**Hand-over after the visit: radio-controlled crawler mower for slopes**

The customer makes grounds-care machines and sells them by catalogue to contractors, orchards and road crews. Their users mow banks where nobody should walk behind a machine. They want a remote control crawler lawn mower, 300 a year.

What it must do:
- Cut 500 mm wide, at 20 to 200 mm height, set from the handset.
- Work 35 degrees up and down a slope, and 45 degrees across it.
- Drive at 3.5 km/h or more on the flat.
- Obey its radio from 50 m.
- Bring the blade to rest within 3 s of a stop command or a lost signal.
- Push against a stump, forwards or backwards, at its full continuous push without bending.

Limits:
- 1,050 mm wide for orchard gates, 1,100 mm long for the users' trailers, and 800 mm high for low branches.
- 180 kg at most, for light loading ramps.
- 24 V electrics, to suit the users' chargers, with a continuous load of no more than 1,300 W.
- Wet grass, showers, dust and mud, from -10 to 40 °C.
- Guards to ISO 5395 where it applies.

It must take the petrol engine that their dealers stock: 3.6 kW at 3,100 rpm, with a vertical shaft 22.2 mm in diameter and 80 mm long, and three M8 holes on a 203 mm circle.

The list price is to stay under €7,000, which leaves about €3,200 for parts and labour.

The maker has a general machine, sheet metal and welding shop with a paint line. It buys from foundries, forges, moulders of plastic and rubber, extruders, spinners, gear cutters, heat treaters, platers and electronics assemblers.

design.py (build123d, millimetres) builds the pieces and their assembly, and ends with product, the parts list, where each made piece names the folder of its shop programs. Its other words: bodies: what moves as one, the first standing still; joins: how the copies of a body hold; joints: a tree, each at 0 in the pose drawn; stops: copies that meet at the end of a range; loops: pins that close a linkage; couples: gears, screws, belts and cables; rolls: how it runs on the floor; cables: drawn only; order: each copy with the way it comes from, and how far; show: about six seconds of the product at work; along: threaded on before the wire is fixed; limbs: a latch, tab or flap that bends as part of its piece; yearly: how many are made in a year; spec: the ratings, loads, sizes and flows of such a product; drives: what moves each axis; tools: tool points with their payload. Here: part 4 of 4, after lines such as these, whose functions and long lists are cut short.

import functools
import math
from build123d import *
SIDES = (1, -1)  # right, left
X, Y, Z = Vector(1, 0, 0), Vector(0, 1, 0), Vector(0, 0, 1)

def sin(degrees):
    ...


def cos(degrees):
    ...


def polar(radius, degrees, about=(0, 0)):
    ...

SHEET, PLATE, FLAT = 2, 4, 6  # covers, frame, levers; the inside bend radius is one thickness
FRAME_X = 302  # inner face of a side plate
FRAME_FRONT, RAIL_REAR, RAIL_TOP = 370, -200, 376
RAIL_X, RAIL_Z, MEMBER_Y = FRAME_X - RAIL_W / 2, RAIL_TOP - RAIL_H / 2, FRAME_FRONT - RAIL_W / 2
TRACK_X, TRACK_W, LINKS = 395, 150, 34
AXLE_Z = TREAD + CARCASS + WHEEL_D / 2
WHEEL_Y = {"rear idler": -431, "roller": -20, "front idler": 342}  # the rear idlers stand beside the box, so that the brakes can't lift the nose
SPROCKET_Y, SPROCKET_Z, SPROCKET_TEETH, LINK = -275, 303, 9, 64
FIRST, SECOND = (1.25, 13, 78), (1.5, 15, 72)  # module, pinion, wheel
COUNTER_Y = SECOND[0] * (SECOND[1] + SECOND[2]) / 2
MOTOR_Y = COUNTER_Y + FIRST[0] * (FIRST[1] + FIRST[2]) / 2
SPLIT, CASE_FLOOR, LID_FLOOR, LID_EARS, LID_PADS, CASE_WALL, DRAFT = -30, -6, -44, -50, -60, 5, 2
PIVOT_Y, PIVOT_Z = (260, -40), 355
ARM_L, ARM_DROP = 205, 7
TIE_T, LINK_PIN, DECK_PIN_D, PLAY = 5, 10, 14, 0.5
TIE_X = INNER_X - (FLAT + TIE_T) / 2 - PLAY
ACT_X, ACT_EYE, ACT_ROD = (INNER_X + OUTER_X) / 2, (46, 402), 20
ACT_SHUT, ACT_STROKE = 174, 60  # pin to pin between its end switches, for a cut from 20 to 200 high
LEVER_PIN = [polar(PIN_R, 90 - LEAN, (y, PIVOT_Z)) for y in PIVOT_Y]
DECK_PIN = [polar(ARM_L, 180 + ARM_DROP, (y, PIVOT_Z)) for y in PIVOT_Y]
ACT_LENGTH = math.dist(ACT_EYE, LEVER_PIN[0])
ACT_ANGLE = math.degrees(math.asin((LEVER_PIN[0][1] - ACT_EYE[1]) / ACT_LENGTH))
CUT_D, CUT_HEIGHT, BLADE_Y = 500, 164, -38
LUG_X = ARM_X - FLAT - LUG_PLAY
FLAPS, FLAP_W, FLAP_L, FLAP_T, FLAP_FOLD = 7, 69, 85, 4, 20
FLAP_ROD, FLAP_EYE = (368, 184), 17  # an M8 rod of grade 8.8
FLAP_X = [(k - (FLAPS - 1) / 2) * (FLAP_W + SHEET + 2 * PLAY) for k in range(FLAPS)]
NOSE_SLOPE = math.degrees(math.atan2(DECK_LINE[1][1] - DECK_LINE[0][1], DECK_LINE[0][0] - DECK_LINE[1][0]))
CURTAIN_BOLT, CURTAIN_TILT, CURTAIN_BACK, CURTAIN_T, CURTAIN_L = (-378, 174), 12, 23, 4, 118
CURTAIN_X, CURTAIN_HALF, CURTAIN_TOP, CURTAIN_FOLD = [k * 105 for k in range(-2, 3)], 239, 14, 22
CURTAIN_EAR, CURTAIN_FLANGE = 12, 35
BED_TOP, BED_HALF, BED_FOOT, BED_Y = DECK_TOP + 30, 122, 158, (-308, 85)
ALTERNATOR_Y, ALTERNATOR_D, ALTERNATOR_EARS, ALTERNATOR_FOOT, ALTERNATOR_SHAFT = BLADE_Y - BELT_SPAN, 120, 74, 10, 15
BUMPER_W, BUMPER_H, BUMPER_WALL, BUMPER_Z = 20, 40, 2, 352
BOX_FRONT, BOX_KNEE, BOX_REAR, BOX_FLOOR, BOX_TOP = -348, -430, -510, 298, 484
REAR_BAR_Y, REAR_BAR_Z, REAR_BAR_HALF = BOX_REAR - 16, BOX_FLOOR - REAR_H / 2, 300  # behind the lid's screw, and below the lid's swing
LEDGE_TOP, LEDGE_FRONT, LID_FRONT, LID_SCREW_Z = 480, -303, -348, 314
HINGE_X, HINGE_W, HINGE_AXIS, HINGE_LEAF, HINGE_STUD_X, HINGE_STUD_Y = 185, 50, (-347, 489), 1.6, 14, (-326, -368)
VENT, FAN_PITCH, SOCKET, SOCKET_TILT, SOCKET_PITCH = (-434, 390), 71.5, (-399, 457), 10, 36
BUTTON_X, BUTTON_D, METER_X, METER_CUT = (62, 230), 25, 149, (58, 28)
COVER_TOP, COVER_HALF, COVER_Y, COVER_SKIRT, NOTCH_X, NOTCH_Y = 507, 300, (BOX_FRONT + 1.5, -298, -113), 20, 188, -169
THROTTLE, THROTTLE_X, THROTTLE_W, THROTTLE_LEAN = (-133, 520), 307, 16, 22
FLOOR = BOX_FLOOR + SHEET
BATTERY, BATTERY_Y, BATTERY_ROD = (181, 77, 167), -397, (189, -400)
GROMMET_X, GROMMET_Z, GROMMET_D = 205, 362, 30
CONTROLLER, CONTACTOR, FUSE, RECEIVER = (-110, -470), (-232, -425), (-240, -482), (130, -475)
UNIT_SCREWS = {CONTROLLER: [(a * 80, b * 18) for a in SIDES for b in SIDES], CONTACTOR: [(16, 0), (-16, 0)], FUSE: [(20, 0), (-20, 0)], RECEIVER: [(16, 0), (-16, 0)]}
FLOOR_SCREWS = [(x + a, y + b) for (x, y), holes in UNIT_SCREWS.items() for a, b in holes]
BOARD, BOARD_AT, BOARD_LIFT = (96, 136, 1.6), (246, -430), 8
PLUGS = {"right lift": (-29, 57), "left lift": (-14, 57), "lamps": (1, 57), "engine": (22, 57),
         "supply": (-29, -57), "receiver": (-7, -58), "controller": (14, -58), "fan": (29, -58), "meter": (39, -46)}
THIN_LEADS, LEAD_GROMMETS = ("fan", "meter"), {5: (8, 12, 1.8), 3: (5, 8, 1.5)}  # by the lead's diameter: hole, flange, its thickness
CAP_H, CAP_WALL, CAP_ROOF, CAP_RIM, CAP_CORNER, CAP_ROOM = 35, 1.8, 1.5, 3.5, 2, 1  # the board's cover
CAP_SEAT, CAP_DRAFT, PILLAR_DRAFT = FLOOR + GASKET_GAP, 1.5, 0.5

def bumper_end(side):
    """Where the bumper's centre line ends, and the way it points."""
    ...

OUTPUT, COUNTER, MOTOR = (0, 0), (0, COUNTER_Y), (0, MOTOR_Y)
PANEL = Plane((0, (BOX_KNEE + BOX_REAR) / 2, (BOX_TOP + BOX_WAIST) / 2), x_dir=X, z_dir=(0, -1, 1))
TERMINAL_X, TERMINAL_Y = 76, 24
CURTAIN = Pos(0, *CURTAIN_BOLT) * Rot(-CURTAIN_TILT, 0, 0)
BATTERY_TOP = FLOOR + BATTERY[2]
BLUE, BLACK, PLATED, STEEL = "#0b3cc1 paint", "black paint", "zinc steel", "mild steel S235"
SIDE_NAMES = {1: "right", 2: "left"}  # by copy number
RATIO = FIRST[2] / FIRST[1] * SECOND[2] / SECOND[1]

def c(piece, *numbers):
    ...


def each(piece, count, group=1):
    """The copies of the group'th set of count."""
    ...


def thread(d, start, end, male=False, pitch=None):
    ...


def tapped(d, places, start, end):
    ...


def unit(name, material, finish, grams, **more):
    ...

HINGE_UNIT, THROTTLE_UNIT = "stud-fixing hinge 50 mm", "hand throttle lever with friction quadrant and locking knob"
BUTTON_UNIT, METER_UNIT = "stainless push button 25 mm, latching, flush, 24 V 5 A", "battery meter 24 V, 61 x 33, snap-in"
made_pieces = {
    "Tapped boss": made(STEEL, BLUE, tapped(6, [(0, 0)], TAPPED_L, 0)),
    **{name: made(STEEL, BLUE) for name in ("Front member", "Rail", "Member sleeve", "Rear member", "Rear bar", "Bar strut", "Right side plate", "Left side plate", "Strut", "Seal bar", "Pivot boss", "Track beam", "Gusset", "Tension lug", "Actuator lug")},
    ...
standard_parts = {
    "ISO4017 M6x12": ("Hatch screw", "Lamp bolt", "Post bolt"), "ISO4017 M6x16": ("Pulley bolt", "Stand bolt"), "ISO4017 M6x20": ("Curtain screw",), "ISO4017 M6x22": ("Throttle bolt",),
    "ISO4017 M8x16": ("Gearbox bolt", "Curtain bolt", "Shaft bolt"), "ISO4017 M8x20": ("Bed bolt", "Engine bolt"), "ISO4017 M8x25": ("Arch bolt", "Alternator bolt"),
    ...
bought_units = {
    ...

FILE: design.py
    "Main fuse": unit("fuse block 32 V: bolt-down fuse 80 A, and blade fuses 15 A and 5 A from its feed stud", "PA6-GF30 V0", "black plastic", 70, threads=tapped(4, UNIT_SCREWS[FUSE], 0, 10)),
    "Receiver": unit("radio receiver 2.4 GHz, 8 channels, 5 V, with fail-safe and a wire aerial on 700 mm of coax", "ABS", "black plastic", 25, threads=tapped(4, UNIT_SCREWS[RECEIVER], 0, 10)),
    "Fan": unit("axial fan 80 x 80 x 25, 24 V 2.4 W", "PBT-GF30", "black plastic", 80),
    "Charge socket": unit("flanged charging socket 24 V 10 A with cap", "PA6", "black plastic", 18),
    "Fixed leaf": unit(HINGE_UNIT, "steel", BLACK, 35, threads=[thread(5, (a * HINGE_STUD_X, HINGE_STUD_Y[0] - HINGE_AXIS[0], LEDGE_TOP - HINGE_AXIS[1]), (a * HINGE_STUD_X, HINGE_STUD_Y[0] - HINGE_AXIS[0], LEDGE_TOP - HINGE_AXIS[1] - 9), True) for a in SIDES]),
    "Lid leaf": unit(HINGE_UNIT, "steel", BLACK, 50, threads=[thread(5, (a * HINGE_STUD_X, HINGE_STUD_Y[1] - HINGE_AXIS[0], BOX_TOP - HINGE_AXIS[1]), (a * HINGE_STUD_X, HINGE_STUD_Y[1] - HINGE_AXIS[0], BOX_TOP - HINGE_AXIS[1] - 9), True) for a in SIDES]),
    "Button": unit(BUTTON_UNIT, "stainless steel", "stainless steel", 35, threads=[thread(BUTTON_D, (0, 0, 0), (0, 0, -16), True)]),
    "Button nut": unit("panel nut M25 x 1", "brass", "nickel", 6, threads=tapped(BUTTON_D, [OUTPUT], 0, -3)),
    "Meter": unit(METER_UNIT, "ABS", "black plastic", 18),
    "Meter glass": unit(METER_UNIT, "acrylic", "#aab4d2 plastic", 3),
    "Throttle quadrant": unit(THROTTLE_UNIT, "zinc", "#a9b6c8 paint", 300),
    "Throttle lever": unit(THROTTLE_UNIT, "zinc", "#a9b6c8 paint", 130),
    "Throttle rod": unit(THROTTLE_UNIT, "steel", "chrome", 35),
    "Throttle knob": unit(THROTTLE_UNIT, "PA6", "black plastic", 25),
}

pieces = {**{name: {"folder": name.lower().replace(" ", "_"), **entry} for name, entry in made_pieces.items()},
          **{name: {"bought": size} for size, names in standard_parts.items() for name in names}, **bought_units}
pieces["Tension rod"]["finish"] = "blackened steel"

ENGINE_PARTS = ["Engine-1", "Engine shroud-1", "Recoil starter-1", *each("Recoil nut", 3), "Air cleaner-1", "Muffler-1", "Fuel tank-1", "Stop solenoid-1"]
BOARD_GROMMETS = each("Lead grommet", len(PLUGS) - len(THIN_LEADS)) + each("Small grommet", len(THIN_LEADS))


def pinned(*numbers):
    return c("Pin washer", *numbers) + c("Pin nut", *numbers)


def crank(k):
    return [f"{piece}-{k}" for piece in ("Crank hub", "Deck arm", "Arm nut", "Deck pin", "Pivot washer", "Pivot nut")]


bodies = {
    "frame": ["Front member-1"],
    "lever": ["Cross bar-1", *crank(1), *crank(2), *each("Outer lever", 2), *each("Inner lever", 2), *each("Front pivot pin", 2), *each("Lever washer", 2), *each("Lever pin", 2), *each("Pin spacer", 4), *pinned(3, 4)],
    "deck": ["Deck top-1", "Right deck side-1", "Left deck side-1", *each("Deck lug", 4), *each("Flap hanger", FLAPS - 1), "Belt hatch-1", *each("Hatch nut", 6), *each("Hatch screw", 6),
             "Flap rod-1", *each("Flap rod nut", 2), *each("Flap stop nut", 2), *each("Flap washer", 2),
             "Curtain bar-1", "Rear curtain-1", "Curtain strip-1", *each("Curtain screw", 5), *each("Strip nut", 5), *each("Curtain bolt", 2), *each("Curtain nut", 2),
             "Engine bed-1", *each("Bed end", 2), *each("Bed bolt", 6), *each("Bed nut", 6), *ENGINE_PARTS, *each("Engine bolt", 3),
             "Alternator-1", *each("Alternator nut", 2), *each("Alternator washer", 2), *each("Alternator bolt", 2), "Belt-1"],
    "blade": ["Crankshaft-1", "Crank key-1", "Engine pulley-1", "Blade hub-1", *each("Blade pin", 2), "Blade-1", "Blade washer-1", "Blade bolt-1"],
    "alternator": ["Alternator rotor-1", "Alternator key-1", "Alternator pulley-1", "Pulley washer-1", "Pulley bolt-1"],
    "lid": ["Box lid-1", *each("Lid leaf", 2), *each("Hinge nut", 4, 2), *each("Button", 2), *each("Button nut", 2), "Meter-1", "Meter glass-1"],
    "lid screw": ["Lid screw-1"],
    "throttle": ["Throttle lever-1", "Throttle rod-1", "Throttle knob-1"],
    **{f"flap {k + 1}": c("Front flap", k + 1) for k in range(FLAPS)},
}


def hinge(name, on, moves, x, pivot, **more):
    return {"name": name, "type": "hinge", "on": on, "moves": moves, "at": [x, *pivot], "axis": [1, 0, 0], **more}


def pin_loop(first, second, x, pin):
    return {"between": [first, second], "at": [x, *pin], "axis": [1, 0, 0]}


STROKE = [round(ACT_SHUT + out - ACT_LENGTH, 1) for out in (0, ACT_STROKE)]
STEP_CORNER = Vector(COVER_Y[1] + 2 * SHEET, COVER_TOP - 2 * SHEET) - Vector(*HINGE_AXIS)  # centre of the bend that the open lid lies on, past centre
LID_OPEN = round(180 - math.degrees(math.atan2(STEP_CORNER.Y, STEP_CORNER.X) - math.asin((HINGE_AXIS[1] - BOX_TOP - 2 * SHEET) / STEP_CORNER.length)), 1)
# The front axles slide 55 to tension the tracks and are then bolted fast; they are drawn set, as part of the frame
joints = [
    hinge("lever", "frame", "lever", RAIL_X, (PIVOT_Y[0], PIVOT_Z)),
    hinge("deck", "lever", "deck", LUG_X, DECK_PIN[0]),
    {"name": "blade", "type": "hinge", "on": "deck", "moves": "blade", "at": [0, BLADE_Y, BED_TOP], "axis": [0, 0, -1]},
    {"name": "alternator", "type": "hinge", "on": "deck", "moves": "alternator", "at": [0, ALTERNATOR_Y, BED_TOP], "axis": [0, 0, -1]},
    {"name": "lid screw", "type": "screw", "on": "frame", "moves": "lid screw", "at": [0, BOX_REAR, LID_SCREW_Z], "axis": [0, -1, 0], "pitch": 1, "range": [0, 4680], "comes_out": True},
    hinge("lid", "frame", "lid", HINGE_X, HINGE_AXIS, range=[-LID_OPEN, 0], after={"lid screw": 4680}, holds_by="hand"),
    hinge("throttle", "frame", "throttle", THROTTLE_X + THROTTLE_W / 2, THROTTLE, range=[-10, 45], holds_by=["Throttle lever-1", "Throttle quadrant-1"]),
    *[hinge(f"flap {k + 1}", "deck", f"flap {k + 1}", x, FLAP_ROD, slack=True) for k, x in enumerate(FLAP_X)],
]
couples = [{"follows": "alternator", "drive": "blade", "between": ["Alternator pulley-1", "Engine pulley-1"], "belt": "Belt-1"}]
# The flywheel's brake and the engine's own drag, 5 N m together, stop the blade in 2.3 s.
drives = [{"joint": "blade", "by": ["Engine-1", "Crankshaft-1"], "rated": 11, "peak": 12.4, "speed": 3100 * 6, "brake": True}]
loops = []

joins = [
    *[[piece, "Box tray-1", "weld"] for piece in ("Rear member-1", "Battery fence-1", "Seal bar-1")],
    *[[strut, piece, "weld"] for strut in each("Bar strut", 2) for piece in ("Rear member-1", "Rear bar-1")],
    *[[plug, "Rear bar-1", "press"] for plug in c("Bumper plug", 3, 4)],
    ["Lid seal-1", "Seal bar-1", "glue"], ["Cover gasket-1", "Board cover-1", "glue"],
    *[[grommet, "Board cover-1", "snap"] for grommet in BOARD_GROMMETS],
    *[[nut, "Box tray-1", "press"] for nut in each("Clinch nut", 5) + each("Standoff", 4)],
    *[[nut, post, "press"] for nut, post in zip(each("Post nut", 2), each("Cover post", 2))],
    *[[nut, "Deck top-1", "press"] for nut in each("Hatch nut", 6)],
    *[[grommet, "Box tray-1", "snap"] for grommet in each("Grommet", 2)],
    *[[sleeve, tube, "weld"] for kind, tube in (("Member", "Front member-1"), ("Bumper", "Bumper-1")) for sleeve in each(f"{kind} sleeve", 4)],
    *[[plug, "Bumper-1", "press"] for plug in each("Bumper plug", 2)],
    *[[piece, "Deck top-1", "weld"] for piece in ("Right deck side-1", "Left deck side-1", *each("Deck lug", 4), *each("Flap hanger", FLAPS - 1))],
    *[[lever, "Cross bar-1", "weld"] for lever in each("Outer lever", 2) + each("Inner lever", 2)],
    *[[arm, hub, "weld"] for arms in (each("Deck arm", 4), each("Inner lever", 2) + each("Crank lever", 2)) for arm, hub in zip(arms, each("Crank hub", 4))],
    *[[bush, f"Pivot boss-{k}", "press"] for k in range(1, 5) for bush in each("Pivot bush", 2, k)],
    *[[nut, arm, "weld"] for nut, arm in zip(each("Arm nut", 4), each("Deck arm", 4))],
    *[[piece, "Engine bed-1", "weld"] for piece in each("Bed end", 2) + each("Alternator nut", 2)],
    *[[ring, f"Wheel-{k}", "press"] for k in range(1, 7) for ring in each("Wheel bearing outer", 2, k)],
    *[[f"Wheel circlip-{k}", f"Wheel-{k}", "snap"] for k in range(1, 7)],
    ["Meter-1", "Box lid-1", "snap"],
]

for k, name in SIDE_NAMES.items():
    side, plate, end = SIDES[k - 1], f"{name.title()} side plate-1", f"{name.title()} box end-1"
    bodies |= {
        f"{name} sprocket": [f"{piece}-{k}" for piece in ("Output shaft", "Output wheel", "Output key", "Wheel ring", "Output bearing inner", "End bearing inner", "Arch bearing inner",
                                                             "Hub ring", "Sprocket", "Sprocket key", "Shaft washer", "Shaft bolt")] + each("Sprocket shim", 2, k),
        f"{name} countershaft": [f"{piece}-{k}" for piece in ("Countershaft", "First wheel", "Counter key")] + each("Counter bearing inner", 2, k),
        f"{name} rotor": c("Motor rotor", k),
        f"{name} crank": crank(k + 2) + c("Crank lever", k) + c("Rear pivot pin", k) + c("Link pin", k) + pinned(k),
        f"{name} tie rod": c("Tie rod", k),
        f"{name} actuator": c("Actuator", k) + c("Actuator tube", k),
        f"{name} rod": c("Actuator rod", k),
    }
    joints += [
        hinge(f"{name} track", "frame", f"{name} sprocket", side * FRAME_X, (SPROCKET_Y, SPROCKET_Z), axis=[-1, 0, 0]),
        hinge(f"{name} countershaft", "frame", f"{name} countershaft", side * FRAME_X, (SPROCKET_Y, SPROCKET_Z + COUNTER_Y), axis=[-1, 0, 0]),
        hinge(f"{name} rotor", "frame", f"{name} rotor", side * (FRAME_X + LID_PADS), (SPROCKET_Y, SPROCKET_Z + MOTOR_Y), axis=[-1, 0, 0]),
        hinge(f"{name} crank", "frame", f"{name} crank", side * RAIL_X, (PIVOT_Y[1], PIVOT_Z)),
        hinge(f"{name} tie rod", "lever", f"{name} tie rod", side * TIE_X, LEVER_PIN[0]),
        hinge(f"{name} actuator", "frame", f"{name} actuator", side * ACT_X, ACT_EYE),
        {"name": f"{name} lift", "type": "slide", "on": f"{name} actuator", "moves": f"{name} rod", "at": [side * ACT_X, *polar(140, ACT_ANGLE, ACT_EYE)], "axis": [0, *polar(1, ACT_ANGLE)], "range": STROKE},
    ]
    loops += [pin_loop(f"{name} rod", "lever", side * ACT_X, LEVER_PIN[0]), pin_loop(f"{name} tie rod", f"{name} crank", side * TIE_X, LEVER_PIN[1]), pin_loop(f"{name} crank", "deck", side * LUG_X, DECK_PIN[1])]
    couples += [
        {"follows": f"{name} countershaft", "drive": f"{name} track", "ratio": -SECOND[2] / SECOND[1], "between": [f"Countershaft-{k}", f"Output wheel-{k}"]},
        {"follows": f"{name} rotor", "drive": f"{name} countershaft", "ratio": -FIRST[2] / FIRST[1], "between": [f"Motor rotor-{k}", f"First wheel-{k}"]},
    ]
    drives += [
        {"joint": f"{name} track", "by": [f"Track motor-{k}", f"Motor rotor-{k}"], "rated": 43.6, "peak": 104.7, "speed": round(3000 * 6 / RATIO), "brake": True},
        {"joint": f"{name} lift", "by": [f"Actuator-{k}", f"Actuator rod-{k}"], "rated": 1500, "peak": 1500, "speed": 6, "brake": True},
    ]
    for n, (wheel, y) in enumerate(WHEEL_Y.items(), 3 * k - 2):
        bodies[f"{name} {wheel}"] = c("Wheel", n) + c("Wheel circlip", n) + each("Wheel bearing outer", 2, n)
        joints.append(hinge(f"{name} {wheel}", "frame", f"{name} {wheel}", side * TRACK_X, (y, AXLE_Z), axis=[-1, 0, 0]))
        couples.append({"follows": f"{name} {wheel}", "drive": f"{name} track", "between": [f"Wheel-{n}", f"Sprocket-{k}"], "belt": f"Track-{k}"})
    joins += [
        *[[piece, plate, "weld"] for piece in ("Front member-1", "Rear member-1", f"Rail-{k}", f"Track beam-{k}", end, *each("Gusset", 2, k), *each("Strut", 2, k))],
        *[[piece, f"Rail-{k}", "weld"] for piece in ("Front member-1", *c("Pivot boss", k, k + 2), *each("Actuator lug", 2, k), *each("Strut", 2, k), *each("Tapped boss", 4, k)[:3])],
        [f"Tapped boss-{4 * k}", "Front member-1", "weld"],
        *[[lug, f"Track beam-{k}", "weld"] for lug in each("Tension lug", 2, k)],
        [end, "Box tray-1", "weld"], [f"Bearing cup-{k}", f"Arched bracket-{k}", "weld"], [f"End cover-{k}", f"Gear lid-{k}", "press"],
        *[[piece, f"Gear case-{k}", "press"] for piece in (f"Shaft seal-{k}", *each("Case dowel", 2, k))],
        *[[piece, f"Output shaft-{k}", "press"] for piece in (f"Output wheel-{k}", f"Output bearing inner-{k}", f"End bearing inner-{k}", f"Arch bearing inner-{k}")],
        *[[piece, f"Countershaft-{k}", "press"] for piece in (f"First wheel-{k}", *each("Counter bearing inner", 2, k))],
    ]


def put(names, way=None, travel=60):
    return {"put": [names] if isinstance(names, str) else names, **({"from": list(way), "travel": travel} if way else {})}


def along(names, *moves):
    return {"put": [names] if isinstance(names, str) else names, "path": [list(move) for move in moves]}


def group(name, steps):
    return {"group": name, "steps": steps}


def bearing(name, k):
    return c(f"{name} outer", k) + c(f"{name} inner", k)


def frame_steps():
    steps = [put("Front member-1"), put(each("Member sleeve", 4), Y), put(each("Rail", 2), -Y), put(each("Tapped boss", 8), Z, 20)]
    for k, name in SIDE_NAMES.items():
        out = X * SIDES[k - 1]
        steps += [put(c("Pivot boss", k, k + 2), out), put(each("Actuator lug", 2, k), Z), put(f"{name.title()} side plate-1", out), put(each("Strut", 2, k), -out), put(f"Track beam-{k}", -Z, 120),
                  put(each("Gusset", 2, k), Z, 200), put(f"Tension lug-{2 * k - 1}", X, 40), put(f"Tension lug-{2 * k}", -X, 40)]
    box = group("box", [put("Box tray-1"), put("Battery fence-1", Z, 100), put("Seal bar-1", -Y), put("Right box end-1", X), put("Left box end-1", -X)])
    steps += [put("Rear member-1", -Z, 200), box, put("@box", Z, 200), put(each("Bar strut", 2), -Z), put("Rear bar-1", -Y), put(each("Clinch nut", 4), -Z, 12), put("Clinch nut-5", Y, 12), put(each("Standoff", 4), Z, 20)]
    for k in range(1, 5):
        out = X * SIDES[(k - 1) % 2]
        steps += [put(f"Pivot bush-{2 * k - 1}", out, 20), put(f"Pivot bush-{2 * k}", -out, 20)]
    return steps


def running_gear_steps(k):
    out, steps = X * SIDES[k - 1], []
    for n in range(3 * k - 2, 3 * k + 1):
        steps += [group(f"wheel {n}", [put(f"Wheel-{n}"), put(bearing("Wheel bearing", 2 * n - 1), out), put(f"Axle-{n}", out, 100), put(bearing("Wheel bearing", 2 * n), out),
                                       put(f"Wheel circlip-{n}", out), put(f"Axle sleeve-{2 * n - 1}", out), put(f"Axle sleeve-{2 * n}", -out)]), put(f"@wheel {n}", -Z, 120)]
    for n, face in ((2 * k - 1, X), (2 * k, -X)):
        steps += [put(f"Tension bracket-{n}", face, 40), put(f"Tension nut-{3 * n - 2}", face, 40), put(f"Tension nut-{3 * n - 1}", face, 40), put(f"Tension rod-{n}", -Y, 130),
                  put(f"Tension nut-{3 * n}", -Y, 50), put(each("Axle washer", 2, n), face, 40), put(each("Axle bolt", 3, n), face, 40)]
    return steps


def drive_steps(k):
    out, a, b = X * SIDES[k - 1], 2 * k - 1, 2 * k
    return [
        group(f"counter {k}", [put(f"Countershaft-{k}"), put(f"Counter key-{k}", Z, 20), put(f"First wheel-{k}", -out, 40), put(bearing("Counter bearing", a), out, 20), put(bearing("Counter bearing", b), -out, 20)]),
        group(f"gears {k}", [put(f"Output shaft-{k}"), put(f"Output key-{k}", Y * SIDES[k - 1], 20), put(f"Output wheel-{k}", out, 150), put(f"Wheel ring-{k}", out, 130), put(bearing("Output bearing", k), out, 130),
                             put(bearing("End bearing", k), -out, 20), put(f"@counter {k}", Z, 60)]),
        group(f"gearmotor {k}", [
            put(f"Gear case-{k}"), put(each("Case dowel", 2, k), -out, 20), put(f"@gears {k}", -out, 160), put(f"Shaft seal-{k}", out, 115), put(f"Gear lid-{k}", -out), put(each("Case screw", 4, k), -out),
            put([f"Track motor-{k}", f"Motor brake-{k}", f"Motor rotor-{k}"], -out), put(each("Long motor screw", 2, k) + each("Short motor screw", 2, k), -out, 170), put(f"Filler ring-{k}", out, 20), put(f"Filler plug-{k}", out, 20)]),
        along(f"@gearmotor {k}", out * -135, Z * -400), put(each("Gearbox bolt", 4, k), out, 30),
        put(f"Hub ring-{k}", out, 70), put(f"Sprocket key-{k}", Y * SIDES[k - 1], 20), put(f"Sprocket-{k}", out, 70), put(f"Sprocket shim-{a}", out, 20), put(f"Sprocket shim-{b}", out, 20),
        put(bearing("Arch bearing", k), out, 20), put(f"End cover-{k}", -out, 20), put(f"Shaft washer-{k}", out, 20), put(f"Shaft bolt-{k}", out, 30),
        group(f"arch {k}", [put(f"Arched bracket-{k}"), put(f"Bearing cup-{k}", out, 20)]), put(f"@arch {k}", out, 100), put(f"Arch shim-{k}", out, 100),
        put(each("Arch washer", 3, k), Z, 30), put(each("Arch bolt", 3, k), Z, 30), put(each("Arch nut", 3, k), -Z, 20),
    ]


def pin_steps(pin, n, out, travel):
    return [put(pin, out, travel), put(f"Pin washer-{n}", -out, 16), put(f"Pin nut-{n}", -out, 16)]


def lift_steps():
    lever, actuators, steps = [put("Cross bar-1")], [], []
    for k in SIDE_NAMES:
        out = X * SIDES[k - 1]
        lever += [put(f"Inner lever-{k}", out, 80), put(f"Crank hub-{k}", out), put(f"Deck arm-{k}", -out, 20), put(f"Arm nut-{k}", out, 20), put(f"Outer lever-{k}", out, 20)]
        steps += [group(f"crank {k}", [put(f"Crank hub-{k + 2}"), put(f"Crank lever-{k}", out, 20), put(f"Deck arm-{k + 2}", -out, 20), put(f"Arm nut-{k + 2}", out, 20)]),
                  along(f"@crank {k}", out * -15, Z * -300), put(f"Lever washer-{k}", out, 20)]
        for pin, n in ((f"Front pivot pin-{k}", k), (f"Rear pivot pin-{k}", k + 2)):
            steps += [put(pin, out, 140), put(f"Pivot washer-{n}", -out, 25), put(f"Pivot nut-{n}", -out, 25)]
        actuators += [put([f"Actuator-{k}", f"Actuator tube-{k}", f"Actuator rod-{k}"], Z, 100), *pin_steps(f"Actuator pin-{k}", k + 4, out, 50)]
        steps += [put(each("Pin spacer", 2, k), Y), put(f"Tie rod-{k}", -out, 30), *pin_steps(f"Lever pin-{k}", k + 2, out, 100), *pin_steps(f"Link pin-{k}", k, out, 40)]
    return [*actuators, group("lever", lever), put("@lever", Z, 150), *steps]


def deck_steps():
    power = group("power unit", [
        put("Engine bed-1"), put("Bed end-1", -Y), put("Bed end-2", Y), put(each("Alternator nut", 2), -Z), put(ENGINE_PARTS + ["Crankshaft-1"], Z, 100), put(each("Engine bolt", 3), -Z),
        put(["Alternator-1", "Alternator rotor-1"], Z), put(each("Alternator washer", 2), Z, 120), put(each("Alternator bolt", 2), Z, 120),
        put("Crank key-1", X, 20), put("Engine pulley-1", -Z, 90), put("Alternator key-1", X, 20), put("Alternator pulley-1", -Z), put("Pulley washer-1", -Z), put("Pulley bolt-1", -Z), {"put": ["Belt-1"], "in_place": "wound"}])
    blade = group("blade", [put("Blade washer-1"), put("Blade-1", Z), put(each("Blade pin", 2), Z, 20)])
    back = Vector(0, -cos(CURTAIN_TILT), sin(CURTAIN_TILT))
    deck = group("deck", [
        put("Deck top-1"), put("Right deck side-1", X), put("Left deck side-1", -X), put(each("Deck lug", 4), Z), put(each("Flap hanger", FLAPS - 1), Vector(0, -sin(NOSE_SLOPE), -cos(NOSE_SLOPE))), put(each("Hatch nut", 6), Z, 12),
        put("@power unit", Z, 100), put(each("Bed bolt", 6), -Z), put(each("Bed nut", 6), Z, 20),
        put("Blade hub-1", -Z, 80), put("Belt hatch-1", -Z, 80), put(each("Hatch screw", 6), -Z), put("@blade", -Z), put("Blade bolt-1", -Z),
        put(each("Front flap", FLAPS) + each("Flap stop nut", 2), -Z), put(each("Flap washer", 2), -Z), put("Flap rod-1", X, 560), put("Flap rod nut-1", X, 20), put("Flap rod nut-2", -X, 20),
        put("Curtain bar-1", -Z), put("Curtain bolt-1", X, 20), put("Curtain bolt-2", -X, 20), *[along(f"Curtain nut-{k}", X * -20 * side, Y * 45, Z * -100) for k, side in enumerate(SIDES, 1)],
        put("Rear curtain-1", back, 20), put("Curtain strip-1", back, 20), put(each("Curtain screw", 5), back, 25), put(each("Strip nut", 5), -back, 20)])
    pins = [along(f"Deck pin-{k}", X * -35 * side, Y * y, Z * 300) for k, (y, side) in enumerate(((y, side) for y in (-20, 45) for side in SIDES), 1)]
    return [power, blade, deck, put("@deck", -Z, 450), *pins]


def fitting_steps():
    panel = tuple(PANEL.z_dir)
    lid = group("box lid", [put("Box lid-1"), put(each("Button", 2), panel), put(each("Button nut", 2), -PANEL.z_dir, 40), put(["Meter-1", "Meter glass-1"], panel),
                            *[put([f"Fixed leaf-{k}", f"Lid leaf-{k}"], Z, 20) for k in SIDE_NAMES], put(each("Hinge nut", 4, 2), -Z, 20)])
    bumper = group("bumper", [put("Bumper-1"), put(each("Bumper sleeve", 4), Y), *[put(f"Bumper plug-{k}", bumper_end(SIDES[k - 1])[1], 20) for k in SIDE_NAMES]])
    cover = group("board cover", [put("Board cover-1"), put(BOARD_GROMMETS, Z, 10), put("Cover gasket-1", -Z, 10)])
    return [
        put("Control board-1", Z, 200), cover, put("@board cover", Z, 200), put(each("Board screw", 4), Z, 40),
        put(each("Grommet", 2), Y, 10), put("Main fuse-1", Z, 200), put("Fan-1", X, 20), put(each("Fan screw", 4), -X, 40), put(each("Fan nut", 4), X, 15), put("Charge socket-1", X, 30), put(each("Socket screw", 2), X, 15), put(each("Socket nut", 2), -X, 15),
        put(["Motor controller-1", "Contactor-1", "Receiver-1"], Z, 200), put(each("Floor screw", len(FLOOR_SCREWS)), -Z, 20), put("Bypass diode-1", Z, 20), put(each("Stud nut", 2), Z, 20),
        put(each("Battery", 2), Z, 200), put(each("Battery rod", 2), Z, 200), put("Battery bar-1", Z, 30), put(each("Battery nut", 2), Z, 20),
        put("Lid seal-1", Z, 20), lid, put("@box lid", Z, 200), put(each("Hinge nut", 4), -Z, 8), put("Lid screw-1", -Y, 20),
        *[put([f"Lamp-{k}", f"Lamp lens-{k}"], Z) for k in SIDE_NAMES], put(each("Lamp bolt", 2), -Z, 80), put("Lamp hood-1", Z, 100), put(each("Hood bolt", 2), Z, 20),
        bumper, put("@bumper", Y, 200), *[put(f"Bumper plug-{k + 2}", X * SIDES[k - 1], 20) for k in SIDE_NAMES], put(each("Bumper bolt", 4), Y, 90), put(each("Backing plate", 2), -Y, 25), put(each("Bumper nut", 4), -Y, 20),
        put("Throttle stand-1", Z), put(each("Stand bolt", 2), Z, 20),
        *[step for k in SIDE_NAMES for step in (group(f"post {k}", [put(f"Cover post-{k}"), put(f"Post nut-{k}", -Z, 12)]), put(f"@post {k}", Z))], put(each("Post bolt", 2), Z, 20),
    ]


# With its front idler slid back a track has 70 mm of slack, and its lugs need 54 to pass over the rear idler; the belt has 40, and needs 24.
order = [
    *frame_steps(), *running_gear_steps(1), *running_gear_steps(2), *drive_steps(1), *drive_steps(2), *lift_steps(), *fitting_steps(), *deck_steps(),
    put(each("Cover washer", 2), Z, 20), put("Top cover-1", Z), put(each("Cover bolt", 4), Z, 20),
    put(["Throttle quadrant-1", "Throttle lever-1", "Throttle rod-1", "Throttle knob-1"], X), put(each("Throttle bolt", 2), X, 30), {"put": each("Track", 2), "in_place": "wound"},
]


STRAIGHT = 160  # a longer run of cable is tied straight


def cable(d, colour, *way):
    """way: points along the cable; a body's name stands before those that it carries, and the first are on the frame."""
    body, spots = "frame", []
    for item in way:
        if isinstance(item, str):
            body = item
        else:
            spots.append((body, Vector(*item)))
    runs = [b - a for (_, a), (_, b) in zip(spots, spots[1:])]
    headings = [max(pair, key=abs) if max(map(abs, pair)) > STRAIGHT else pair[0].normalized() + pair[1].normalized() for pair in zip(runs[:1] + runs, runs + runs[-1:])]
    return {"d": d, "finish": f"{colour} rubber", "through": [[body, [round(v, 1) for v in spot], [round(v, 3) for v in heading.normalized()]] for (body, spot), heading in zip(spots, headings)]}


def flip(side, *spots):
    return [(side * x, y, z) for x, y, z in spots]


def plug(name):
    """Up out of a plug on the control board, and through the cover's grommet."""
    return [(BOARD_AT[0] + PLUGS[name][0], BOARD_AT[1] + PLUGS[name][1], z) for z in (BOX_FLOOR + BOARD_LIFT + BOARD[2], CAP_SEAT + CAP_H - 4, CAP_SEAT + CAP_H + 2)]


def terminal(k, rise=6):
    """Up out of the motor controller's k-th terminal."""
    return [(CONTROLLER[0] - 74 + 14.5 * k, CONTROLLER[1] + 12, FLOOR + 90 + z) for z in (0, rise)]


def grommet(side, core):
    """Forward through a grommet, in that core's place."""
    x, z = {"motor": (-7, -1.5), "sensors": (-2, 8), "lift": (6.5, 6), "control": (8, -3.5), "charge": (0.5, -8.5), "aerial": (2, 1)}[core]
    return flip(side, *[(GROMMET_X + x, BOX_FRONT + y, GROMMET_Z + z) for y in (-8, 6)])


def to_motor(side):
    return [*grommet(side, "motor"), *flip(side, (187, -318, 352), (164, -294, 338), (138, -278, 349), (132, -275, 369), (132, -275, 372))]


def to_sensors(side):
    return [*grommet(side, "sensors"), *flip(side, (186, -322, 370), (132, -310, 362), (104, -286, 364), (100, -275, 380), (100, -275, 383))]


OVER_RAIL = [(204, -312, 369), (189, -272, 371), (188, -222, 388), (208, -176, 408), (250, -150, 414), (286, -142, 404), (306, -126, 388), (307, -84, 386), (298, -26, 402), (287, 14, 426)]


def to_actuator(side):
    return [*grommet(side, "lift"), *flip(side, *OVER_RAIL), f"{SIDE_NAMES[1 + (side < 0)]} actuator", *flip(side, (ACT_X, 38, 435.5), (ACT_X, 43.8, 436))]


def to_rail(side, core):
    """Over the rear deck arm, and down to the rail's inner face."""
    way = {"control": [(204, -308, 357), (188, -262, 358), (189, -194, 383), (222, -157, 394), (250, -138, 378), (257.5, -112, 338), (257.5, -70, 325)],
           "charge": [(197, -310, 349), (181, -262, 349), (185, -202, 371), (220, -173, 388), (250, -150, 374), (257.5, -120, 333), (257.5, -72, 318.5)]}[core]
    return [*grommet(side, core), *flip(side, *way)]


def to_deck(side, core):
    """Round the rear pivot and back beside the arm, so that the free span keeps its length at every cutting height."""
    x, z = 182 if (side, core) == (1, "charge") else 190, {"control": 325, "charge": 318.5}[core]
    turn = [(255, -24, z), ((255 + x) / 2, 8, z), (x, -24, z)]
    return [*to_rail(side, core), *flip(side, *turn), "deck", *flip(side, (x, *polar(ARM_L, 180 + ARM_DROP, turn[-1][1:])))]


POLE_X, POLE_Y, POLE_Z = (BATTERY[0] + PLAY) / 2 + TERMINAL_X, BATTERY_Y + TERMINAL_Y, BATTERY_TOP - 9
WALL_Y = BOX_FRONT - 6.3  # between the batteries and the front wall


def to_buttons(dx, dy):
    """One core of the pair that runs along the front wall, through a loop, and up to the lid."""
    loop = [(-204, -364, 418), (-176, WALL_Y, 420), (176, WALL_Y, 420), (216, -355, 422), (244, -356, 402), (270, -358, 396), (280, -360, 424), (268, -362, 456)]
    lid = [(244, -384, 470), (232, -408, 450), (230, -420, 424)]
    return [*[(x + dx, y + dy, z) for x, y, z in loop], "lid", *[(x + dx, y + dy, z) for x, y, z in lid]]


# Supply rails
#   24 V battery rail: two 12 V 20 Ah batteries in series, through the 80 A fuse, by 10 mm2 cables. It takes the engine's starter, and the alternator, whose 55 A carry all rated loads (54 A).
#   Charging socket (10 A): to the batteries through the 15 A blade fuse.
#   24 V stop rail, 2.3 A: from the batteries through the 5 A blade fuse, the main switch and the stop button. It feeds the contactor's coil (0.4 A), the motor controller's key input,
#     and from there the board's run relay. So either button, or a broken core, drops drives, brakes and engine at once, whatever the motors feed back.
#   24 V switched rail: from the contactor (150 A). The bypass diode across it leads braking current back to the batteries, and clamps this rail.
#   24 V board rail: from the motor controller's fused output, through the board's 10 A fuse. 5 V rail: the board's converter, 1 A, for microcontroller and receiver.
# Loads
#   Track motors, 25 A rated and 60 A peak each: one channel of the motor controller each, by 3 x 6 mm2 cables.
#   Hall sensors (5 V) and brakes (0.5 A each, from the stop rail): the controller's sensor inputs and brake outputs, by 7-core cables. Without power the brakes close.
#   Lift actuators, 1.5 A each: the board's up and down relays, by 2 x 0.75 mm2 cables. Their end switches are inside.
#   Engine: the board's starter relay (2 A) and its run relay, by a 3-core cable. The run relay feeds the stop solenoid (0.8 A); unfed, that earths the ignition and lets the flywheel's brake close.
#   Lamps, 1 A together: the board's lamp relay. Fan (0.1 A) and meter: the board rail.
#   Receiver: six channels to the board, which sends two speed signals and an enable to the motor controller. On loss of signal it stops the engine and ramps the tracks down;
#     its tip-over switch stops both; and under 23 V it slows the tracks, so that the batteries can still start the engine.
#   The aerial's coax leaves the steel box beside the right actuator's lead; its tip parts from that lead, and stands in the open over the rail
# The leads to the lid and the throttle's Bowden cable each hang in a loop that pays out.
# The ties that hold the cables behind the grommets and along the rails, and their lugs and plugs, aren't drawn
cables = [
    cable(6, "black", (BATTERY[0] + PLAY - POLE_X - 6, POLE_Y, POLE_Z), (POLE_X - BATTERY[0] - PLAY + 6, POLE_Y, POLE_Z)),
    cable(6, "red", (-POLE_X - 6, POLE_Y, POLE_Z), (-186, POLE_Y, POLE_Z), (-210, -390, 452), (-214, -440, 425), (-218, -476, 380), (-222, -482, 340), (-222, -482, 326)),
    cable(6, "red", (-258, -482, 326), (-258, -482, 340), (-256, -474, 380), (-251, -452, 404), (-246, -430, 396), (-245, -425, 381), (-245, -425, 378)),
    cable(6, "red", (-219, -425, 378), (-219, -425, 384), (-212, -432, 404), (-196, -447, 412), *terminal(0)[::-1]),
    cable(6, "black", (POLE_X + 6, POLE_Y, POLE_Z), (186, POLE_Y, POLE_Z), (207, -392, 452), (204, -428, 428), (170, -447, 398), (62, -443, 392), (-60, -441, 420), (-140, -447, 426), (-165, -455, 414), *terminal(1)[::-1]),
    cable(9, "black", *terminal(9), (-42, -458, 418), (-12, -457, 424), (30, -456, 402), (70, -455, 378), (160, -455, 366), (196, -436, 362), (199, -396, 360), *to_motor(1)),
    cable(9, "black", *terminal(5), (-120, -458, 420), (-150, -457, 440), (-186, -445, 440), (-202, -422, 416), (-201, -408, 382), (-199, -386, 362), *to_motor(-1)),
    cable(5, "black", *terminal(10), (-29, -461, 414), (-2, -467, 408), (60, -465, 376), (160, -465, 374), (200, -442, 373), (203, -392, 370), *to_sensors(1)),
    cable(5, "black", *terminal(4), (-134, -460, 414), (-160, -462, 428), (-190, -458, 428), (-208, -436, 420), (-212, -408, 400), (-206, -384, 373), *to_sensors(-1)),
    cable(5, "black", *terminal(2), (-146, -464, 410), (-110, -478, 408), (0, -486, 390), (150, -496, 372), (196, -492, 370), (214, -488, 354), *plug("supply")[::-1]),
    cable(5, "grey", *terminal(7), (-74, -464, 406), (-40, -476, 402), (0, -478, 382), (150, -484, 378), (226, -486, 378), (255, -488, 360), *plug("controller")[::-1]),
    cable(5, "grey", (RECEIVER[0] + 24, RECEIVER[1], FLOOR + 9), (164, RECEIVER[1], 311), (180, -476, 332), (192, -477, 356), (216, -479, 366), (236, -486, 354), *plug("receiver")[::-1]),
    cable(3, "black", *plug("fan"), (267, -496, 351), (200, -502, 350), (0, -503, 345), (-236, -503, 345), (-260, -492, 352), (-265, -464, 362), (-275, -455, 358)),
    cable(5, "black", *plug("right lift"), (217, -373, 350), (214, -367, 364), *to_actuator(1)),
    cable(5, "black", *plug("left lift"), (229, -370, 366), (208, -358, 385), (176, WALL_Y, 386), (-176, WALL_Y, 386), (-208, -358, 389), (-230, -372, 390), (-230, -391, 380), (-215, -382, 368), *to_actuator(-1)),
    cable(5, "black", *plug("lamps"), (241, -367, 374), (212, -357, 394), (176, WALL_Y, 396), (-176, WALL_Y, 396), (-214, -358, 399), (-240, -370, 394), (-243, -386, 372), (-222, -381, 359), *to_rail(-1, "control"),
          (-257.5, 280, 325), (-252, 312, 328), (-226, 323, 336), (-217, 318, 358), (-216, 302, 376), (-216, 306, 397), (-216, 324, 404)),
    cable(5, "black", (-192, 324, 396), (-186, 307, 391), (-162, 306, 374), (-127, 323, 358), (-56, 325, 343), (12, 326, 338), (76, 326, 344), (136, 324, 360), (162, 306, 374), (186, 307, 391), (192, 324, 396)),
    cable(5, "black", *plug("engine"), (264, -379, 354), (248, -392, 360), (226, -395, 359), (212, -383, 358.5), *to_deck(1, "control"),
          (173, -252, 301), (154, -230, 304), (150, -190, 308), (142, -146, 316), (128, -128, 321), (112, -126, 322), (106, -126, 322)),
    cable(3, "black", "deck", (140, -142, 318), (134, -128, 326), (128, -114, 330), (128, -101, 330)),
    cable(6, "red", (-248, -422, 372), (-256, -414, 370), (-260, -398, 360), (-244, -388, 350), (-214, -380, 351), *to_deck(-1, "charge"),
          (-174, -256, 289), (-145, -256, 284), (-105, -248, 300), (-76, -244, 338), (-56, -240, 366), (-34, -239, 367), (-26, -239, 366)),
    cable(6, "black", (POLE_X + 3, POLE_Y + 5, POLE_Z + 1), (182, -361, 458), (204, -364, 448), (216, -386, 426), (216, -414, 392), (210, -414, 360), (206, -390, 351), *to_deck(1, "charge"),
          (168, -257, 288), (143, -257, 284), (105, -252, 300), (76, -256, 338), (52, -264, 366), (20, -267, 370), (-12, -267, 366), (-18, -267, 366)),
    cable(6, "red", "deck", (-22, -235, 366), (-22, -226, 367), (-6, -198, 364), (44, -178, 342), (68, -160, 336), (70, -153, 336)),
    cable(6, "black", "deck", (-20, -263, 366), (-14, -256, 368), (16, -216, 372), (62, -186, 362), (82, -162, 356), (83, -153.6, 356)),
    cable(3, "red", (284, SOCKET[0] + 5, SOCKET[1]), (274, SOCKET[0] + 5, SOCKET[1] - 1), (252, -380, 432), (210, -357, 410), (176, WALL_Y, 406), (-176, WALL_Y, 406), (-226, -368, 408),
          (-242, -410, 418), (-241, -462, 408), (-244, -492, 368), (-245, -497, 330), (-245, -497, 322)),
    cable(3, "black", (284, SOCKET[0] - 5, SOCKET[1]), (274, SOCKET[0] - 5, SOCKET[1] - 1), (236, -392, 450), (194, -383, 464), (174, -377, 462), (POLE_X + 4, POLE_Y - 2, POLE_Z + 3)),
    cable(2, "red", (-235, -497, 322), (-235, -497, 330), (-234, -490, 366), (-233, -460, 402), (-232, -424, 404), (-226, -388, 413), *to_buttons(-1.5, 1.5),
          (220, -438, 413), (196, -447, 416), (150, -446, 415), (90, -445, 413), (66, -446, 417), (60, -450, 424)),
    cable(2, "black", (-232, -438, 370), (-232, -438, 376), (-224, -452, 388), (-200, -468, 398), (-178, -468, 396), (CONTROLLER[0] - 59.5, CONTROLLER[1] + 5, FLOOR + 90)),
    cable(2, "black", (-232, -412, 370), (-232, -412, 378), (-226, -396, 404), *to_buttons(1.5, -1.5), (232, -436, 416), (232, -447, 421), (232, -450, 424)),
    cable(2, "black", (-230, -412, 368), (-222, -410, 374), (-208, -420, 376), (-196, -440, 392), (-168, -440, 406), (-146, -450, 406), *terminal(3)[::-1]),
    cable(2, "red", "lid", (65, -450, 424), (72, -445, 419), (90, -441, 418), (150, -440, 421), (200, -440, 425), (217, -444, 421), (225, -450, 424)),
    cable(3, "black", *plug("meter"), (286, -468, 351), (287, -440, 356), (290, -384, 360), (293, -358, 390), (291, -356, 436), (272, -358, 466), "lid", (240, -376, 474), (218, -424, 452), (186, -444, 432), (162, -449, 425), (150, -456, 430), (149, -460, 434)),

    cable(2, "black", (RECEIVER[0] - 17, RECEIVER[1], FLOOR + 22), (RECEIVER[0] - 17, RECEIVER[1], FLOOR + 28), (120, -469, 336), (146, -456, 346), (190, -452, 352), (206, -428, 366), (207, -384, 364), *grommet(1, "aerial"),
          *[(x, y, z - 5.5) for x, y, z in OVER_RAIL[:-2]], (304, -30, 391), (308, 6, 408)),
    cable(5, "black", (THROTTLE_X + 8, -150, 476), (THROTTLE_X + 8, -149, 466), (312, -139, 440), (286, -136, 426), (240, -136, 428), (200, -122, 424), (178, -74, 408), (174, -10, 386),
          "deck", (170, 34, 340), (164, 12, 296), (152, -28, 298), (132, -42, 326), (107, -43, 336), (98, -42, 336)),
]


def mowing(seconds, blade, lift, travel, trail, fold=0):
    """Turns of the blade, the actuators' stroke, the distance driven, how far the grass swings flaps and curtain back, and how far the ground folds the flaps."""
    sprocket = 360 * travel / (SPROCKET_TEETH * LINK)
    flaps = {f"{joint} {k + 1}": -angle for k in range(FLAPS) for joint, angle in (("flap", trail), ("fold", fold))}
    move = {"blade": 360 * blade, "roll": travel, "curtain": trail + fold, **flaps}
    return {"move": move | {f"{name} {axis}": value for name in SIDE_NAMES.values() for axis, value in (("lift", lift), ("track", sprocket))}, "seconds": seconds, "steady": True}


show = [{"light": True, "seconds": 0.3}, mowing(0.7, 2, 0, 48, 45), mowing(1.3, 6, -40, 240, 35, 30), mowing(1.4, 11, -40, 720, 35, 30), mowing(1.3, 15, 10, 800, 40), mowing(1.2, 17, 10, 240, -25)]

limbs = [
    {"name": "curtain", "of": "Rear curtain-1", "box": [[-CURTAIN_HALF - 1, -CURTAIN_T - 1, -CURTAIN_L - 1], [CURTAIN_HALF + 1, 1, -CURTAIN_FOLD]],
     "at": list((CURTAIN * Pos(0, -CURTAIN_BACK - CURTAIN_T / 2, -CURTAIN_FOLD)).position), "axis": [-1, 0, 0], "range": [-80, 80]},
    *[{"name": f"fold {k + 1}", "of": f"Front flap-{k + 1}", "box": [[-FLAP_W / 2 - 1, -FLAP_T, -FLAP_L - 1], [FLAP_W / 2 + 1, FLAP_T, -FLAP_FOLD]],
       "at": [x, FLAP_ROD[0], FLAP_ROD[1] - FLAP_FOLD], "axis": [1, 0, 0], "range": [-80, 80]} for k, x in enumerate(FLAP_X)],
]

product = {
    "name": "Radio-controlled crawler mower, 500 mm cut",
    "yearly": 300,
    "pieces": pieces,
    "bodies": bodies,
    "joins": joins,
    "joints": joints,
    "stops": [{"joint": "lid", "at": -LID_OPEN, "between": ["Box lid-1", "Top cover-1"]}],
    "loops": loops,
    "couples": couples,
    "drives": drives,
    "tools": [{"on": "Blade-1", "at": [0, BLADE_Y, CUT_HEIGHT], "payload_kg": 0}],
    "cables": cables,
    "order": order,
    "limbs": limbs,
    "rolls": {"along": [0, 1, 0], "wheels": []},
    "show": show,
    "spec": {"size": [948, 978, 684], "grams": 165000, "volts": 24, "watts": 1300, "mates": [["Engine bed-1", "PCD 203"]],
             "loads": [{"on": "Bumper-1", "newtons": 952, "way": [0, -1, 0], "at": [0, FRAME_FRONT + BUMPER_W, BUMPER_Z]},
                       {"on": "Curtain bar-1", "newtons": 952, "way": [0, 1, 0], "at": list((CURTAIN * Pos(0, -CURTAIN_BACK, -CURTAIN_EAR)).position)},
                       {"on": "Rear bar-1", "newtons": 952, "way": [0, 1, 0], "at": [0, REAR_BAR_Y - BUMPER_W / 2, REAR_BAR_Z]},
                       *[load for name in SIDE_NAMES.values() for load in ({"joint": f"{name} track", "newton_metres": 104.7}, {"joint": f"{name} lift", "newtons": 1500})]]},
}
